**Hand-over after customer visit: low beach chair**

The customer hires out chairs on beaches and sells the same chair in seaside shops. Their present chairs seize up with sand and salt, and take too much room in the hut. They want a low, armless beach chair that packs flat. They expect to take 50,000 a year.

**Use**
- One adult sets it up and packs it without tools, in under half a minute.
- Packed, it goes into their rack: 850 x 400 x 90 mm clear. It must hold together when carried by any part, and come apart with a pull of no more than 80 N.
- It weighs no more than 3.5 kg.

**Sitting**
- Front edge of the seat 200 to 350 mm above the ground; top of the chair no higher than 700 mm, so that people behind can see the water.
- Seat at least 320 mm wide and 200 mm deep.
- Seat and back 90 to 115 degrees apart.
- The back should be kind to bare skin and let air and water through. It wears first, so the hut staff must be able to change it with a screwdriver at most.

**Strength**
- 1,100 N on the seat, which they take from the camping level of EN 581-2, and 250 N square to the back while the seat is loaded.
- It should not tip when someone sits down on the front edge.

**Surroundings**
Full sun all season, salt water, loose sand. Nothing may rust, and sand must not stop it working.

**Price**
They aim at 14 euros ex works, complete. It sells on price against cheap imports, so labour per chair matters.

It needn't fit any other furniture. How it is built, from what and by whom is open.

## Design

## What the sitter does to the chair

Seat and back cross in an X: the back runs down as the front legs, the seat runs rearward as the back legs. I set the back 34° from upright and the seat 24.5° up toward the front, so they stand 99.5° apart.

Two loads size the frames:

- **Seat:** 1,100 N at mid-seat, 120 mm ahead of its rear edge. Square to the seat that is 1,100 × cos 24.5° = 1,000 N.
- **Back:** 250 N in the middle of the panel, about 480 mm up from the front feet. The feet are 400 mm apart front to rear, so the rear feet gain 250 × 480 / 400 = 300 N.

Both try to flatten the X. What holds the crossing decides the chair.

## Holding the X without a hinge

| Option | Packed in 90 mm? | Sand, salt | Labour and parts | Verdict |
|---|---|---|---|---|
| One rigid moulded chair | No: about 560 mm deep | Good | Least | Out |
| Tube frames on pivot bolts | Yes | Grit in the pivots | Bending, drilling, bolting, coating; a stay too, since a pivot alone lets the X flatten | Loses on price and sand |
| Two frames that slot together | Yes | Open faces, nothing to seize | Two frames, no hardware | Chosen |

The price aim settles it: the slot joint adds no part and no operation.

The seat rails pass through a window in the back frame. They lie on a bearing bar in front and press up under a lock bar behind. The contacts are about 65 mm apart along the rail, and the lock bar's is 52 mm behind the seat's rear edge. Moments about it, with both loads on:

- bearing bar: (1,000 × 172 + 273 × 283) / 65 ≈ 3.8 kN
- lock bar: 3.8 + 0.27 − 1.0 ≈ 3.1 kN

Here 273 N is the rear feet's 300 N taken square to the seat, 283 mm behind the lock bar. The harder the load, the harder the joint grips. The seat's slope adds 1,100 × sin 24.5° = 456 N rearward, which holds the rear slat against the stiles.

Lift the chair and turn the seat square to the back, and the window is about 45 mm high for rails of 36.5 mm. That leaves 8 mm to spare in height but only about 2 mm at each side, so sliding out when sandy is still to be tested.

## Two frames, each from one straight pull

Both frames are injection moulded in 30% glass-filled polypropylene, UV-stabilised and white in the melt, so there is no painting. At 50,000 a year two large moulds are justified. Unfilled polypropylene doesn't rust either, but is only about a quarter as stiff and would creep in the sun at these bar loads.

Walls are mostly 3.5 to 4.2 mm, and ribs 2.4 to 2.8 mm at the root. The back frame's channels open to the rear and the seat's open underneath, so neither mould needs slides. The faces that carry the rails lean 9.5° from the pull, so the sitting angle gives them their draft.

**Back frame.** Stiles are 30 mm wide and about 769 mm long, which at 34° makes the chair about 636 mm high. The rails press on the bars only 16.5 mm inside the stiles, so the bars see shear and twist more than long bending. Open channels are weak in twist; crossed ribs in both bars stiffen them. A top rail, 36 mm clear of the back panel, is the handle.

**Seat frame.** Rails are 28 mm wide and 36 mm deep. They bend most over the bearing bar, 107 mm behind mid-seat: 1,000 × 107 / 2 = 54 N·m each. With a second moment of about 50,000 mm⁴, not counting the slat above, and 21 mm to the lower edge, that is 23 MPa. At room temperature this material bears 30 to 35 MPa repeatedly; hot from the sun it bears less.

The rails run inside the stiles, only 295 mm over their outsides, so the slats overhang them to reach 360 mm. Four slats, 43 mm wide on a 66 mm pitch, give 241 mm of depth. Three would give 175 mm, short of the 200 asked.

## A soft back in a closed frame

Moulded slats would drain, but they are hard on a bare back and couldn't be changed when worn. I use an open PVC-coated polyester mesh, 0.5 mm thick.

| Fixing | Why it loses or wins |
|---|---|
| Sleeves over the stiles | Bars close the stiles at both ends, so a sleeve can't be slid on |
| Screwed strips | Metal in salt water, and labour |
| Rods sewn to the mesh, snapped into grooves | Pressed in from the front; no hardware. Chosen |

Each rod is a J of 1.2 mm wall. Its leg springs out under ten catches, 1.6 mm deep, on the groove's outer wall. The mesh runs over the inner lip, rounded to 4 mm. Leaning back puts 125 N on each side; if the mesh stretches 2% in all, 1% of it in being drawn taut, it bows to about 14° at the frame, and the pull is 125 / sin 14° ≈ 520 N, which pushes the legs up against the catches. The rods are sewn on 1% closer together than they sit, so pressing them home draws the mesh taut. Openings behind the catches let a screwdriver push the legs back in.

## Staying together on the way home

For carrying, the seat slides in from behind, flat along the stiles, until its tails stand on the foot stretcher. A strap would be another sewn part, and somebody has to fasten it. Instead, two tongues on the bearing bar snap behind barbs on the rails.

Each tongue is 18 mm wide and 2.6 mm thick, and gives about 1.5 mm some 30 mm from its root: strain 1.5 × 2.6 × 1.5 / 30² = 0.65%. With the seat pushed 1.7 mm to one side, one tongue sees 1.4%. That is too near the 1.5% I allow to show that a sharp-rooted tongue lasts through daily packing; a root radius and a longer or thinner tongue must be worked out. The barbs' ramps are 20° going in and 50° coming out, so it closes more easily than it opens.

## Pieces and processes

| Piece | No. | Material | Process | What it asks of the shape |
|---|---|---|---|---|
| Back frame | 1 | PP-GF30 | Injection moulding, a gate on each stile | Draft; channels open to the rear; catches' undersides formed through windows. Flow fronts meet in the middles of the bars, away from the rails |
| Seat frame | 1 | PP-GF30 | Injection moulding, one gate | Draft; channels open downward |
| Mesh | 1 | PVC-coated polyester | Die-cut from the roll, folded, sewn | Straight folds, flat seams |
| Rod | 2 | PP | Extruded, sawn | One section, thin enough to sew through |

Cloth, thread, granulate and the rods' extruded profile are bought in.

## Putting it together

1. Mould both frames, clip the sprues, cool them flat.
2. Fold and sew the mesh's sides, then its hems; sew a rod to each side.
3. Lay the mesh on the back frame and press both rods home.
4. Slot in the seat, check that the chair doesn't rock, take it apart and nest it.

## Against the brief

| Target | Verdict |
|---|---|
| Rack 850 x 400 x 90 mm | Met: about 769 x 361 x 76 mm |
| 3.5 kg | To be tested; estimate 2.8 kg |
| Front edge 200 to 350 mm | Met: about 270 mm |
| Top 700 mm at most | Met: about 636 mm |
| Seat 320 x 200 mm | Met: 360 x 241 mm |
| 90 to 115° | Met: 99.5° |
| 1,100 N and 250 N | To be tested. The rails have margin at room temperature; the lock bar's ends have none, at an estimated 33 MPa, and before release need a stronger section that stays below 30 MPa under the higher loads once the front feet are moved. The bearing bar's stress, and the strength of all three in the sun's heat, are still to be worked out |
| No tipping from the front edge | **Missed** |
| Half a minute, no tools | To be tested |
| Holds when carried, 80 N to part | To be tested; estimate 57 N without friction, which can take it past 80 N, so the barbs' 50° ramps must be reworked with friction counted |
| Back soft, open to air and water | Mesh chosen for it; comfort to be tested |
| Back changed with a screwdriver | To be tested |
| No rust, no jamming | No metal, no pivot; sand to be tested |
| Full sun all season | To be tested; the frames are UV-stabilised, and the rods, mesh and thread must be ordered so too |
| 14 euros | Not costed. Served by the slot joint, two frames without hardware, no paint and snap-in rods |

**Tipping.** The front feet end about 105 mm behind the seat's front edge. A load centred more than about 128 mm ahead of the seat's rear edge tips the chair, so weight on the two front slats alone does, and a load in mid-seat has only about 8 mm in hand. Before release a somewhat shorter seat and longer legs on both frames must bring the front feet below a load 60 mm behind the front edge, where EN 1022 puts it, with every size in the brief still met. The rear feet will then load the rails and both bars harder, so these must be recalculated.

**Other weak spots**
- Someone dropping onto a single slat could break it when the chair is hot from the sun. Before release the slats need deeper ribs, sized and tested for that drop at that heat, which cost weight and room over the packed mesh.
- The tongues' roots are sharp and want a radius in the mould.
- The deepest ribs thin to under 2 mm at their tips, and the bearing bar's crossed ribs meet the stiles in thick knots that may sink. The knots want coring out, and the moulder must work out whether the tips fill.

None of these changes is in the model yet: it still has the longer seat and shorter legs, the weaker lock bar, the shallower slat ribs, the sharp-rooted tongues, the barbs' 50° ramps and the thick knots.

design.py (build123d, millimetres) builds the pieces and their assembly, and ends with product, the parts list, where each made piece names the folder of its shop programs. Its other words: bodies: what moves as one, the first standing still; joins: how the copies of a body hold; joints: a tree, each at 0 in the pose drawn; lifted: off the floor for this move; stops: copies that meet at the end of a range; order: each copy with the way it comes from, and how far; show: about six seconds of the product at work; comes_out: pulls right out; seat: steadied by a rider; carries: the load of its use; yearly: how many are made in a year; spec: the ratings, loads, sizes and flows of such a product; turn: leaves its place by turning.

FILE: design.py
"""Low beach chair: two ribbed mouldings that slot into each other, and a mesh back."""
import functools
import math

from build123d import *


WIDTH = 360
LEAN = 34  # the back, from upright
SLOPE = 24.5  # the seat, from level
SPREAD = LEAN - SLOPE  # seat and back stand this far past square

# Both mouldings are UV-stabilised polypropylene
WALL, RIB = 3.5, 2.4
DRAFT, RIB_DRAFT, SHUT_DRAFT = 1, 0.6, 3
EDGE, BAR_EDGE, BLEND = 4, 3, 2.5  # radii along stiles and rails, along bars, and where they meet
INNER_EDGE = 1  # in the channels; the ribs' roots are left sharp
BAR_RIBS = 9  # along a bar
BRACE, BRACE_BAYS = 2.8, 15  # crossed ribs keep the two bars that carry the seat from twisting

# Back frame: x runs up the stiles from the toe, z forward from the face that the mesh lies on
STILE_LENGTH, STILE_WIDTH, STILE_CORNER = 772, 30, 5.5
STILE_OUT = WIDTH / 2
STILE_IN = STILE_OUT - STILE_WIDTH
STILE_MID = STILE_OUT - STILE_WIDTH / 2
TOE, TOE_RISE, HEAD_RISE = 4, 9, 4  # the front sweeps forward at both ends
FLAT_FROM, FLAT_TO = 270, 698  # and is straight under the mesh
STILE_REAR = [(0, -23.5), (440, -39), (STILE_LENGTH, -30)]  # the bow of the rim
STRETCHER, STRETCHER_FRONT = (33, 51), -9
TOP_RAIL, TOP_RAIL_FRONT = (732, 762), -15
BEARING_LOW, BEARING_FRONT, BEARING_EDGE = 140, 18.5, 5
BEARING_REAR, BEARING_PAD, BEARING_ROOT = 3, 1.1, 3  # its rim clears the nested rails, and is blended into pads on the stiles
BEARING_WALL = 4
LOCK_TOP, LOCK_FRONT, LOCK_REAR = 248, -38, -56
LOCK_LAND, LOCK_WALL = 12, 4.2  # the land lies flat on the seat rails, and the wall behind it is thicker
EAR_RUN, EAR_LAND, EAR_ROOT = 12, 3, -32  # the stile's inner wall runs back to carry the lock bar
NUB_AT, NUB_LENGTH, NUB_WIDTH, NUB_HIGH = 239, 13, 4, 0.5
SEAT_STOP = 205  # where the rear slat meets the stiles
LEG_RIBS = 3

# The groove that holds the mesh in each stile
SLOT_FROM, SLOT_TO, SLOT_WIDTH, SLOT_CORNER = 281, 711, 7, 2
SLOT_IN, SLOT_OUT = STILE_MID - SLOT_WIDTH / 2, STILE_MID + SLOT_WIDTH / 2
LIP, SLOT_BEVEL = 4, 0.6  # the mesh runs over the inner lip, which is round from end to end
SLOT_FLOOR, SLOT_BAYS = -26, 10  # floor and cross ribs tie the stile's halves together
CATCH_Z, CATCH_LENGTH, CATCH, CATCH_LAND, CATCH_RAMP = -10, 22, 1.6, 1, 30  # one a bay, on the outer wall

# Mesh and rods, in the back frame's coordinates
MESH_FROM, MESH_TO, HEM, BAND = 284, 696, 11, 34  # BAND: the doubled sides
MESH_MID = (MESH_FROM + MESH_TO) / 2
CLOTH, FOLD, SEAM_GAP = 0.5, 0.5, 0.05  # thickness, inside radius, between sewn layers
FLARE = 45  # a side fold swells by this angle under its rod
STRETCH = 0.01  # the rods are sewn on this much closer than they sit, and draw the mesh taut as they are pressed home
ROD_WALL, ROD_BEND, ROD_LEAN = 1.2, 0.4, 14  # an extruded J: its stem is sewn to the mesh, its leg springs out under the catches
ROD_TOP, ROD_BOTTOM, ROD_SEAM = -4, -20, -7  # the needle passes above the leg's tip
ROD_LENGTH = MESH_TO - MESH_FROM - 2 * (FOLD + CLOTH)
ROD_STOP = 2 * MESH_MID - SLOT_FROM  # a low rib in the groove keeps the mesh from creeping up

# Seat frame: x runs forward from the rear slat, z up from the slats' rims
RAIL_WIDTH = 28
SIDE_PLAY, RAIL_WALL = 2.5, 4
RAIL_OUT = STILE_IN - SIDE_PLAY
RAIL_IN = RAIL_OUT - RAIL_WIDTH
RAIL_MID = RAIL_OUT - RAIL_WIDTH / 2
RAIL_TOP, RAIL_BOTTOM = EDGE, -32
TAIL, NOSE = -343, 176  # the rail's end, and where its underside starts to curve up
SLATS, SLAT_PITCH, SLAT_WIDTH, SLAT_DEPTH = 4, 66, 43, 12
SLAT_CORNER, SLAT_EDGE, SLAT_FALL = 8, 3.5, 5  # the front slat's top falls by this angle
SEAT_FRONT = (SLATS - 1) * SLAT_PITCH + SLAT_WIDTH
DISH, DISH_START, DISH_TURN = 7, 118, 90  # depth, half width, and where it turns hollow
TIE, TIE_TOP = (-212, -186), 2.5  # the rear stretcher
TIE_BOTTOM, RAIL_RIBS, SLAT_RIBS, SLAT_RIB = -20, 17, 3, 2.6
KEELS = [(16, 16, 16), (16, 16, 16), (14, 12, 6), (17, 12, 6)]  # how far each slat's ribs belly below its rims
GRIP_LENGTH, GRIP_DEPTH, GRIP_CORNER = 100, 9, 4  # the hand hold in the front slat's rear edge
PIP_AT, PIP_LENGTH = -194, 18  # a low ridge across each rail, which clears the lock bar's nub when the frames are nested
PAD_AT, PAD_LENGTH = -49, 20  # the lock bar bears on a pad as high as the ridge, which so passes under it
PAD_TOP = RAIL_TOP + NUB_HIGH

# The carrying catch: a tongue stands rearward from the bearing bar beside each nested rail, and snaps behind a barb on it
TONGUE_WIDTH, TONGUE_WALL, TONGUE_EDGE, TONGUE_TIP = 18, 2.6, 1, -33
TONGUE_GAP = 2  # to the rail, which so clears it at either end of its side play
BARB, BARB_LEAD, BARB_HOLD = 3.8, 20, 50  # how far it stands off the rail, and the angles of its ramps in and out
BARB_PAST = 1.5  # its crest lies this far past the tongue when the tails stand on the foot stretcher


def tan(degrees):
    return math.tan(math.radians(degrees))


def way(degrees):
    """The direction so many degrees up from forward."""
    return Vector(1, 0, 0).rotate(Axis.Y, -degrees)


# The chair as it stands
LEG_RADIUS = (FLAT_FROM**2 + TOE_RISE**2) / (2 * TOE_RISE)
STOP_RISE = LEG_RADIUS - math.sqrt(LEG_RADIUS**2 - (FLAT_FROM - SEAT_STOP) ** 2)
BACK = Plane(-TOE_RISE * way(LEAN), x_dir=way(90 + LEAN), z_dir=way(LEAN))
SEAT = Plane(BACK.from_local_coords((SEAT_STOP, 0, STOP_RISE)), x_dir=way(SLOPE), z_dir=way(90 + SLOPE))


def crossing(level, z):
    """The x on the back frame at which that level of the seat passes through its z."""
    return SEAT_STOP + level / math.cos(math.radians(SPREAD)) - (z - STOP_RISE) * tan(SPREAD)


def inside(span, by=WALL):
    return span[0] + by, span[1] - by


def both(shape):
    """The shape, and its twin on the other side of the chair."""
    return [shape, shape.mirror(Plane.XZ)]


def border(faces):
    """The edges round a patch of faces."""
    edges = [edge for face in faces for edge in face.edges()]
    return [edge for edge in edges if edges.count(edge) == 1]


def block(xs, ys, zs, angle=DRAFT, level=0, corner=0, edge=0):
    """A drafted block that narrows from zs[0] to zs[1], and spans xs and ys at z = level; edge rounds it along its top."""
    with BuildPart() as body:
        with BuildSketch(Plane((sum(xs) / 2, sum(ys) / 2, min(zs)))) as base:
            Rectangle(xs[1] - xs[0], ys[1] - ys[0])
            if corner:
                fillet(base.vertices(), corner)
        extrude(amount=max(zs) - min(zs))
        draft(body.faces().sort_by(Axis.Z)[1:-1], Plane.XY.offset(level), angle if zs[1] > zs[0] else -angle)
        if edge:
            fillet(body.edges().group_by(Axis.Z)[-1].sort_by(SortBy.LENGTH)[-2:], edge)
    return body.part


def rib(start, end, zs, thick=RIB):
    """A rib from start to end, with its root at zs[0]; it has its thickness there, or at z = 0 if that is further down."""
    run = Vector(end) - Vector(start)
    plate = block((0, run.length), (-thick / 2, thick / 2), zs, RIB_DRAFT, level=min(zs[0], 0))
    return plate.moved(Location(start, (0, 0, math.degrees(math.atan2(run.Y, run.X)))))


def cross_ribs(xs, ys, zs):
    """A rib at each x, between the walls ys of a stile or rail."""
    near, far = inside(ys, WALL / 2)
    return [rib((x, near), (x, far), zs) for x in xs]


def bar_ribs(xs, half, zs):
    """Evenly spaced ribs between the walls xs of a cross bar that is twice half long."""
    (near, far), pitch = inside(xs, WALL / 2), 2 * half / (BAR_RIBS + 1)
    return [rib((near, k * pitch - half), (far, k * pitch - half), zs) for k in range(1, BAR_RIBS + 1)]


def braces(xs, zs):
    """Crossed ribs between the walls xs of a bar; the first and last cross in the stiles' walls."""
    (near, far), pitch = inside(xs, WALL / 2), 2 * STILE_IN / BRACE_BAYS
    cross = both(rib((near, -pitch / 2), (far, pitch / 2), zs, BRACE))
    return [place * arm for place in GridLocations(0, pitch, 1, BRACE_BAYS + 1).local_locations for arm in cross]


# ---------------------------------------------------------------- Back frame
DEEP = LOCK_REAR - 2  # the members are drawn this deep, and then trimmed to their rims
STILE_YS, SPAN = (STILE_IN, STILE_OUT), (-STILE_IN, STILE_IN)
BEARING = (BEARING_LOW, crossing(RAIL_BOTTOM, 0))
LOCK = (crossing(PAD_TOP, LOCK_REAR + LOCK_LAND), LOCK_TOP)
BARS = [(STRETCHER, STRETCHER_FRONT), (LOCK, LOCK_FRONT), (TOP_RAIL, TOP_RAIL_FRONT)]
BAR_LEVEL = LOCK_FRONT - LOCK_REAR - LOCK_LAND  # a bar's span holds this far behind its front
SLOT_XS, SLOT_YS = (SLOT_FROM, SLOT_TO), (SLOT_IN, SLOT_OUT)
SLOT_PITCH = (ROD_STOP - SLOT_FROM) / SLOT_BAYS
CATCHES = [(SLOT_FROM + (k + 0.5) * SLOT_PITCH, 0) for k in range(SLOT_BAYS)]
CATCH_TIP = SLOT_OUT + CATCH_Z * tan(DRAFT) - CATCH
TONGUE_XS = (sum(BEARING) - TONGUE_WIDTH) / 2, (sum(BEARING) + TONGUE_WIDTH) / 2
TONGUE_YS = (RAIL_IN - TONGUE_GAP - TONGUE_WALL, RAIL_IN - TONGUE_GAP)


def bearing_section(inset=0):
    """The bearing bar from the side; its top is bevelled to the seat rails."""
    with BuildSketch(Plane.XZ) as section:
        Polygon((BEARING_LOW - (BEARING_FRONT - DEEP) * tan(DRAFT), DEEP), (crossing(RAIL_BOTTOM, DEEP), DEEP),
                (crossing(RAIL_BOTTOM, BEARING_FRONT), BEARING_FRONT), (BEARING_LOW, BEARING_FRONT), align=None)
        fillet(section.vertices().group_by(Axis.Y)[-1], BEARING_EDGE)
        if inset:
            offset(amount=-inset)
    return section.sketch


def stile(inset=0):
    """A solid stile with the end of the bearing bar on it; inset, the room inside it."""
    with BuildPart() as body:
        with BuildSketch(Plane.XZ) as side:
            with BuildLine():
                flat = Line((FLAT_FROM, 0), (FLAT_TO, 0))
                leg = TangentArc(flat @ 0, (0, TOE_RISE), tangent=(-1, 0))
                head = TangentArc(flat @ 1, (STILE_LENGTH + TOE, HEAD_RISE), tangent=(1, 0))
                Polyline(leg @ 1, (0, 2 * DEEP), (STILE_LENGTH + TOE, 2 * DEEP), head @ 1)
            make_face()
            if inset:
                offset(amount=-inset)
            else:
                add(Plane.XZ.to_local_coords(bearing_section()))
                fillet([v for v in side.vertices() if 0 < v.X < SEAT_STOP and 0 < v.Y < TOE_RISE], BLEND)
        extrude(amount=WIDTH, both=True)
        add(block(inside((TOE, STILE_LENGTH), inset), inside(STILE_YS, inset), (DEEP, BEARING_FRONT + 1),
                  corner=STILE_CORNER - inset), mode=Mode.INTERSECT)
        front = [f for f in body.faces() if f.normal_at().Z > 0.1 or abs(f.center().X - BEARING_LOW) < 1]
        fillet(border(front), INNER_EDGE if inset else EDGE)
    return body.part


@functools.cache
def back_blank():
    """The back frame's outside, before it is trimmed and hollowed."""
    with BuildPart() as blank:
        add(both(stile()))
        for xs, front in BARS:
            add(block(xs, (-STILE_MID, STILE_MID), (DEEP, front), level=front - BAR_LEVEL, edge=BAR_EDGE))
            fillet(blank.edges(Select.NEW).filter_by(lambda e: e.center().Z > DEEP + 1), BLEND)
        extrude(bearing_section(), STILE_MID, both=True)
        with BuildSketch(Plane.XY.offset(LOCK_FRONT)):  # nubs that the seat rails slide on when the frames are nested
            with Locations((NUB_AT, RAIL_MID), (NUB_AT, -RAIL_MID)):
                SlotOverall(NUB_LENGTH, NUB_WIDTH, rotation=90)
        extrude(amount=NUB_HIGH, taper=30)
    return blank.part


@functools.cache
def behind_back():
    """All that lies behind the back frame's rims and under its soles."""
    far, knee = 100, LOCK_REAR + LOCK_LAND
    with BuildPart() as lock:  # the lock bar stands out behind, on its ears and gussets
        with BuildSketch(Plane.XZ):
            Polygon((LOCK[0] - EAR_LAND - EAR_RUN, EAR_ROOT), (LOCK[0] - EAR_LAND, knee), (LOCK[0], knee),
                    (crossing(PAD_TOP, LOCK_REAR), LOCK_REAR), (LOCK_TOP + EAR_LAND, LOCK_REAR),
                    (LOCK_TOP + EAR_LAND + EAR_RUN, EAR_ROOT), align=None)
        extrude(amount=STILE_OUT, both=True)
        with BuildSketch(Plane.YZ):
            tip, root = inside(STILE_YS)
            Polygon((-tip, LOCK_REAR), (tip, LOCK_REAR), (root, EAR_ROOT), (-root, EAR_ROOT), align=None)
        extrude(amount=STILE_LENGTH, mode=Mode.INTERSECT)
    with BuildPart() as behind:
        with BuildSketch(Plane.XZ):
            with BuildLine():
                rim = Spline(*STILE_REAR)
                Polyline(rim @ 0, (0, TOE_RISE), (-far, TOE_RISE), (-far, -2 * far),
                         (STILE_LENGTH + far, -2 * far), (STILE_LENGTH + far, STILE_REAR[-1][1]), rim @ 1)
            make_face()
            Polygon((0, TOE_RISE), (0, TOE_RISE - far), (far * tan(LEAN), TOE_RISE - far), align=None)
        extrude(amount=STILE_OUT + far, both=True)
        add(lock.part, mode=Mode.SUBTRACT)
    return behind.part


def catch_window(top):
    """The opening through which the core forms a catch's underside, up to that level."""
    return block((-CATCH_LENGTH / 2, CATCH_LENGTH / 2), (CATCH_TIP, SLOT_OUT + WALL), (DEEP, top), SHUT_DRAFT, CATCH_Z)


@functools.cache
def mesh_slot():
    """The groove in a stile's front, as far as the cavity forms it."""
    with BuildPart() as catch:  # with its window
        add(catch_window(0))
        split(bisect_by=Plane((0, CATCH_TIP, CATCH_Z + CATCH_LAND), z_dir=(0, 1, -tan(CATCH_RAMP))))
    with BuildPart() as slot:
        with BuildSketch(Plane.YZ.offset(SLOT_FROM + SLOT_CORNER)) as lip:
            Polygon((SLOT_IN - 2 * LIP, 0), (SLOT_IN, 0), (SLOT_IN + 2 * LIP * tan(DRAFT), -2 * LIP), (STILE_MID, -2 * LIP),
                    (STILE_MID, HEAD_RISE), (SLOT_IN - 2 * LIP, HEAD_RISE), align=None)
            fillet(lip.vertices().sort_by_distance((SLOT_IN, 0))[0], LIP)
        extrude(amount=SLOT_TO - SLOT_FROM - 2 * SLOT_CORNER)
        add(block(SLOT_XS, SLOT_YS, (HEAD_RISE, SLOT_FLOOR), corner=SLOT_CORNER))
        add(block(SLOT_XS, SLOT_YS, (HEAD_RISE, -2 * SLOT_BEVEL), 45, -SLOT_BEVEL, SLOT_CORNER))
        add(block((ROD_STOP, ROD_STOP + RIB), STILE_YS, (DEEP, CATCH_Z), level=SLOT_FLOOR), mode=Mode.SUBTRACT)
        with Locations(CATCHES):
            add(catch.part, mode=Mode.SUBTRACT)
    return slot.part


def make_back_frame():
    heel, low = (TOE_RISE - STILE_REAR[0][1]) * tan(LEAN), DEEP - 1
    leg = [heel + k * (BEARING_LOW - heel) / LEG_RIBS for k in range(LEG_RIBS)]
    foot, head = inside(SLOT_XS, -RIB / 2)
    bays = [SLOT_FROM + k * SLOT_PITCH for k in range(1, SLOT_BAYS)]
    with BuildPart() as channel:  # the ribbed room in a stile, round the groove's walls and floor
        extrude(bearing_section(WALL), STILE_OUT, both=True)
        add(block(BEARING, inside(STILE_YS), (DEEP, BEARING_FRONT)), mode=Mode.INTERSECT)
        add(stile(WALL))
        add(rib((heel, STILE_MID), (foot, STILE_MID), (BEARING_FRONT - WALL / 2, low)), mode=Mode.SUBTRACT)
        xs = [*leg, *inside(BEARING, WALL / 2), *inside(LOCK, 2 * WALL), foot, *bays, head]
        add(cross_ribs(xs, STILE_YS, (TOE_RISE, low)), mode=Mode.SUBTRACT)
        add(block(inside(SLOT_XS, -RIB), inside(SLOT_YS, -RIB), (0, SLOT_FLOOR - RIB)), mode=Mode.SUBTRACT)
        with Locations(CATCHES):
            add(catch_window(CATCH_Z))
    with BuildPart() as passage:  # behind the bearing bar
        add(block((BEARING_LOW - STILE_WIDTH, SEAT_STOP), inside(SPAN, BEARING_PAD), (DEEP, BEARING_REAR), RIB_DRAFT))
        fillet(passage.edges().filter_by(Axis.X).group_by(Axis.Z)[-1], BEARING_ROOT)
    with BuildPart() as rooms:  # the ribbed rooms in the bars
        extrude(bearing_section(BEARING_WALL), STILE_IN, both=True)
        add(block(BEARING, inside(SPAN, BEARING_PAD), (DEEP, BEARING_FRONT), RIB_DRAFT), mode=Mode.INTERSECT)
        add(braces(BEARING, (BEARING_FRONT, 0)), mode=Mode.SUBTRACT)
        for xs, front in BARS:
            room = (xs[0] + (LOCK_WALL if xs == LOCK else WALL), xs[1] - WALL)
            add(block(room, inside(SPAN, 0.5), (DEEP, front - WALL), level=front - BAR_LEVEL, edge=INNER_EDGE))
            add(braces(xs, (front, low)) if xs == LOCK else bar_ribs(xs, STILE_IN, (front, low)), mode=Mode.SUBTRACT)
        spine = sum(TOP_RAIL) / 2  # the top rail is the handle
        add(rib((spine, -STILE_MID), (spine, STILE_MID), (TOP_RAIL_FRONT, low)), mode=Mode.SUBTRACT)
    with BuildPart() as frame:
        add(back_blank())
        add(behind_back(), mode=Mode.SUBTRACT)
        add(passage.part, mode=Mode.SUBTRACT)
        add([*both(channel.part), rooms.part], mode=Mode.SUBTRACT)
        add(both(mesh_slot()), mode=Mode.SUBTRACT)
        add(both(block(TONGUE_XS, TONGUE_YS, (BEARING_FRONT - BEARING_WALL / 2, TONGUE_TIP), RIB_DRAFT, corner=TONGUE_EDGE)))
    return frame.part


# ---------------------------------------------------------------- Seat frame
RAIL_YS = (RAIL_IN, RAIL_OUT)
SLAT_RIB_XS = [WALL / 2 + k * (SLAT_WIDTH - WALL) / (SLAT_RIBS + 1) for k in range(1, SLAT_RIBS + 1)]
BARB_AT = TAIL + TONGUE_XS[0] - STRETCHER[1] - BARB_PAST


def dish():
    """All that lies under the slats' curve."""
    turn = (DISH_TURN, -DISH * (1 - DISH_TURN / DISH_START))
    with BuildPart() as under:
        with BuildSketch(Plane.YZ):
            with BuildLine():
                shoulder = TangentArc((DISH_START, 0), turn, tangent=(-1, 0))
                Polyline(shoulder @ 0, (WIDTH, 0), (WIDTH, -WIDTH), (0, -WIDTH))
                mirror(about=Plane.YZ)
                ThreePointArc(turn, (0, -DISH), (-turn[0], turn[1]))
            make_face()
        extrude(amount=2 * SEAT_FRONT, both=True)
    return under.part


@functools.cache
def slat(front, inset):
    """A solid slat; inset, the ribbed room under it. The front one falls away, and has the hand hold."""
    depths = (-2 * DISH, SLAT_DEPTH + 1)
    with BuildPart() as body:
        add(block(inside((0, SLAT_WIDTH), inset), inside((-STILE_OUT, STILE_OUT), inset), depths, corner=SLAT_CORNER - inset))
        if front:
            add(block(inside((-GRIP_DEPTH, GRIP_DEPTH), -inset), inside((-GRIP_LENGTH / 2, GRIP_LENGTH / 2), -inset),
                      depths[::-1], corner=GRIP_CORNER + inset), mode=Mode.SUBTRACT)
            if not inset:
                fillet(body.edges(Select.NEW).filter_by(lambda e: abs(e.tangent_at().Z) > 0.9), GRIP_CORNER)
        add(dish().moved(Location((0, 0, SLAT_DEPTH - inset), (0, SLAT_FALL if front else 0, 0))), mode=Mode.INTERSECT)
        if inset:
            for x in SLAT_RIB_XS:
                for ys in [(-STILE_OUT, -RAIL_OUT), (-RAIL_IN, RAIL_IN), (RAIL_OUT, STILE_OUT)]:
                    add(rib((x, ys[0] - 1), (x, ys[1] + 1), (SLAT_DEPTH, -2 * DISH), SLAT_RIB), mode=Mode.SUBTRACT)
        else:
            fillet(border(f for f in body.faces() if f.normal_at().Z > 0.5), SLAT_EDGE)
        add(dish(), mode=Mode.SUBTRACT)
    return body.part


def slats(inset=0):
    return [slat(k == SLATS - 1, inset).moved(Location((k * SLAT_PITCH, 0, 0))) for k in range(SLATS)]


@functools.cache
def keel(drop):
    """The part of a slat's rib that hangs below the rims, from rail to rail."""
    half, end = RAIL_IN + RAIL_WALL / 2, -drop / 2
    with BuildPart() as belly:
        with BuildSketch(Plane.YZ):
            with BuildLine():
                bow = ThreePointArc((-half, end), (0, -DISH - drop), (half, end))
                Polyline(bow @ 0, (-half, SLAT_DEPTH), (half, SLAT_DEPTH), bow @ 1)
            make_face()
        extrude(amount=SLAT_RIB, both=True)
        add(rib((0, -RAIL_OUT), (0, RAIL_OUT), (SLAT_DEPTH, RAIL_BOTTOM), SLAT_RIB), mode=Mode.INTERSECT)
        add(dish(), mode=Mode.INTERSECT)
    return belly.part

@functools.cache
def seat_blank():
    """The seat frame's outside, before it is hollowed."""
    with BuildPart() as rail:
        add(block((TAIL, SEAT_FRONT - WALL / 2), RAIL_YS, (RAIL_TOP, RAIL_BOTTOM), RIB_DRAFT, corner=EDGE + 0.5, edge=EDGE))
        with BuildSketch(Plane.XZ):
            with BuildLine():
                nose = TangentArc((NOSE, RAIL_BOTTOM), (SEAT_FRONT - WALL + 1, 0), tangent=(1, 0))
                Polyline(nose @ 1, (SEAT_FRONT, 0), (SEAT_FRONT, 2 * RAIL_BOTTOM), (NOSE, 2 * RAIL_BOTTOM), nose @ 0)
            make_face()
        extrude(amount=WIDTH, both=True, mode=Mode.SUBTRACT)
        split(bisect_by=Plane(SEAT.location.inverse()))  # the sole lies flat on the ground
        with BuildSketch(Plane((0, RAIL_MID, RAIL_TOP))):
            with Locations((PIP_AT, 0)):
                SlotOverall(PIP_LENGTH, NUB_WIDTH, rotation=90)
            with Locations((PAD_AT, 0)):
                Rectangle(PAD_LENGTH, PIP_LENGTH)
        extrude(amount=NUB_HIGH, taper=30)
        with BuildSketch(Plane((BARB_AT, RAIL_IN - BARB, 0))):  # the barb, on the inner wall
            root = BARB + RAIL_WALL / 2
            Polygon((0, 0), (root / tan(BARB_HOLD), root), (-CATCH_LAND - root / tan(BARB_LEAD), root), (-CATCH_LAND, 0), align=None)
        extrude(amount=-WALL, taper=DRAFT)
    with BuildPart() as blank:
        add(both(rail.part))
        add(block(TIE, (-RAIL_MID, RAIL_MID), (TIE_TOP, TIE_BOTTOM), edge=TIE_TOP))
        add(slats())
    return blank.part


def make_seat_frame():
    low, bore = RAIL_BOTTOM - 1, inside(RAIL_YS, RAIL_WALL)
    through, zs = (TAIL + RAIL_WALL, SEAT_FRONT + SLAT_WIDTH), (SLAT_DEPTH - WALL / 2, low)
    with BuildPart() as webs:  # a rail's walls, spine and cross ribs run on up inside the slats
        add(block(through, RAIL_YS, (SLAT_DEPTH, low), RIB_DRAFT))
        add(block((TAIL, 2 * SEAT_FRONT), bore, (low, SLAT_DEPTH), RIB_DRAFT), mode=Mode.SUBTRACT)
        add(rib((TAIL, RAIL_MID), (SEAT_FRONT, RAIL_MID), zs))
        add(cross_ribs([SEAT_FRONT - (SLAT_WIDTH + k * SLAT_PITCH) / 2 for k in range(RAIL_RIBS)], RAIL_YS, zs))
    with BuildPart() as rooms:  # under the slats and in the rails
        add(slats(WALL))
        add(both(block(through, bore, (low, RAIL_TOP - RAIL_WALL), RIB_DRAFT)))
        add(both(webs.part), mode=Mode.SUBTRACT)
    with BuildPart() as tie:  # the ribbed room in the rear stretcher
        add(block(inside(TIE), (-RAIL_IN, RAIL_IN), (TIE_BOTTOM, TIE_TOP - WALL),
                  level=TIE_TOP - WALL, edge=INNER_EDGE))
        add(bar_ribs(TIE, RAIL_IN, (0, low)), mode=Mode.SUBTRACT)
    with BuildPart() as frame:
        add(seat_blank())
        add([rooms.part, tie.part], mode=Mode.SUBTRACT)
        add([keel(drop).moved(Location((k * SLAT_PITCH + x, 0, 0)))
             for k, drops in enumerate(KEELS) for x, drop in zip(SLAT_RIB_XS, drops)])
    return frame.part


# ---------------------------------------------------------------- Mesh and rods
LAYER = CLOTH + SEAM_GAP
MESH_Z = 1.5 * CLOTH + 2 * FOLD  # the middle of the panel, which lies on its own hems
RISE = MESH_Z - CLOTH / 2 - LAYER  # of the doubled sides over the stiles
TURN = 90 - DRAFT
HEM_RUN = ROD_LENGTH / 2
HEM_Y = SLOT_IN - RISE * tan(DRAFT) - LIP * tan(TURN / 2)  # the hems are sewn over the doubled sides, and end at the lips
DROP = RISE - LIP - ROD_BOTTOM
SWELL = (2 * FOLD + CLOTH) / tan(FLARE) - LAYER / math.sin(math.radians(FLARE))
RETURN = DROP + (2 * FOLD + CLOTH) / math.sin(math.radians(FLARE)) - LAYER / tan(FLARE)
# From the panel's middle outward: a straight, then a fold by so many degrees round that inside radius.
SIDE = [(HEM_Y, -TURN, LIP + LAYER),  # over the lip
        (DROP, FLARE, FOLD),  # down the rod's stem
        (SWELL, -180 - FLARE, FOLD),  # back on itself
        (RETURN, TURN, LIP)]  # up the groove's inner wall, and in under the panel
SIDE_TAIL = HEM_Y - (STILE_MID - BAND)


def folded(at, heading, folds, tail, thick):
    """The section of a strip that starts at that point and runs through these folds."""
    with BuildSketch() as section:
        with BuildLine():
            for straight, angle, radius in folds:
                run = Line(at, at + heading * straight)
                fold = JernArc(run @ 1, heading, radius + thick / 2, angle)
                at, heading = fold @ 1, heading.rotate(Axis.Z, angle)
            Line(at, at + heading * tail)
        trace(line_width=thick)
    return section.sketch


def make_mesh():
    # PVC-coated polyester, drawn unstretched and without its weave and stitches
    middle, start = (MESH_MID, 0, 0), (Vector(0, MESH_Z), Vector(1, 0))
    with BuildPart() as mesh:
        with BuildSketch(Plane(middle, x_dir=(0, 1, 0), z_dir=(1, 0, 0))):
            add(folded(*start, SIDE, SIDE_TAIL, CLOTH))
            mirror(about=Plane.YZ)
        extrude(amount=HEM_RUN, both=True)
        with BuildSketch(Plane.XZ.shift_origin(middle)):
            add(folded(*start, [(HEM_RUN, -180, FOLD)], HEM, CLOTH))
            mirror(about=Plane.YZ)
        extrude(amount=HEM_Y, both=True)
    return mesh.part


def make_rod():
    """Its origin lies on the groove's inner wall, level with the stile's front."""
    top = Vector(2 * LAYER + ROD_WALL / 2 - ROD_TOP * tan(DRAFT), ROD_TOP)
    stem = ROD_TOP - ROD_BOTTOM - ROD_BEND - ROD_WALL
    with BuildPart() as rod:
        with BuildSketch(Plane.YZ):
            add(folded(top, Vector(tan(DRAFT), -1).normalized(), [(stem, 180 - DRAFT - ROD_LEAN, ROD_BEND)], stem, ROD_WALL))
            with Locations((top.X + ROD_WALL, CATCH_Z)):  # the leg ends square under the catches
                Rectangle(SLOT_WIDTH, stem, align=Align.MIN, mode=Mode.SUBTRACT)
        extrude(amount=ROD_LENGTH / 2, both=True)
    return rod.part


if __name__ == "__main__":
    rod = make_rod()
    assembly = Compound(children=[
        BACK.location * make_back_frame(),  # Back frame-1
        SEAT.location * make_seat_frame(),  # Seat frame-1
        BACK.location * make_mesh(),  # Mesh-1
        *[BACK.location * Pos(X=MESH_MID) * Rot(Z=turn) * Pos(Y=SLOT_IN) * rod for turn in (0, 180)],  # Rod
    ])

PULL_OUT = 400  # the tails are then clear of the back frame
TILT = SPREAD + DRAFT + math.degrees((FLAT_FROM - SEAT_STOP) / LEG_RADIUS)  # until the rear slat lies flat on the stiles
product = {
    "name": "Slot-together beach chair",
    "yearly": 50000,
    "pieces": {
        "Back frame": {"folder": "back_frame", "material": "PP-GF30", "finish": "white plastic"},
        "Seat frame": {"folder": "seat_frame", "material": "PP-GF30", "finish": "white plastic"},
        "Mesh": {"folder": "mesh", "material": "fabric", "finish": "#e61410 fabric"},  # an open PVC-coated polyester weave
        "Rod": {"folder": "rod", "material": "PP", "finish": "white plastic"},
    },
    "bodies": {"back": ["Back frame-1", "Mesh-1", "Rod-1", "Rod-2"], "seat": ["Seat frame-1"]},
    # Each rod is stitched through its stem to a doubled side, and its leg snaps under the catches
    "joins": [[rod, other, how] for rod in ("Rod-1", "Rod-2") for other, how in [("Mesh-1", "sew"), ("Back frame-1", "snap")]],
    # There is no pivot: the seat rocks loose in the window and pulls out, and for carrying it is slid in again from
    # behind, flat along the stiles, until its tails stand on the foot stretcher and the tongues snap in
    "joints": [{"name": "seat", "type": "turn-slide", "on": "back", "moves": "seat", "at": SEAT.origin, "axis": SEAT.x_dir,
                "about": [0, -1, 0], "range": {"slide": [0, PULL_OUT], "turn": [0, TILT]}, "comes_out": True, "lifted": True}],
    "stops": [{"joint": joint, "at": at, "between": ["Seat frame-1", "Back frame-1"]}
              for joint, at in [("seat.slide", 0), ("seat.turn", 0), ("seat.turn", TILT)]],
    "order": [
        {"put": ["Back frame-1"]},
        {"group": "sling", "steps": [{"put": ["Mesh-1"]},
                                     {"put": ["Rod-1"], "from": BACK.y_dir, "travel": 20},
                                     {"put": ["Rod-2"], "from": -BACK.y_dir, "travel": 20}]},
        {"put": ["@sling"], "from": BACK.z_dir, "travel": 40},  # a press bar on each stem drives the rods home
        {"put": ["Seat frame-1"], "from": SEAT.x_dir, "travel": PULL_OUT},
    ],
    "show": [{"move": {"seat.turn": TILT}, "seconds": 0.8}, {"move": {"seat.turn": 0}, "seconds": 0.8},
             {"move": {"seat.slide": PULL_OUT}, "seconds": 2.2}, {"move": {"seat.slide": 0}, "seconds": 2.2}],
    "carries": [{"on": ["Seat frame-1"], "newtons": 1100}, {"on": ["Mesh-1"], "newtons": 250, "way": -BACK.z_dir}],
    # The sitter's weight steadies the chair against the push on the mesh, but only when it lies behind the front
    # feet: a load on the two front slats alone tips the chair forward
    "seat": "Seat frame-1",
    "spec": {"size": [None, WIDTH, 640]},
}
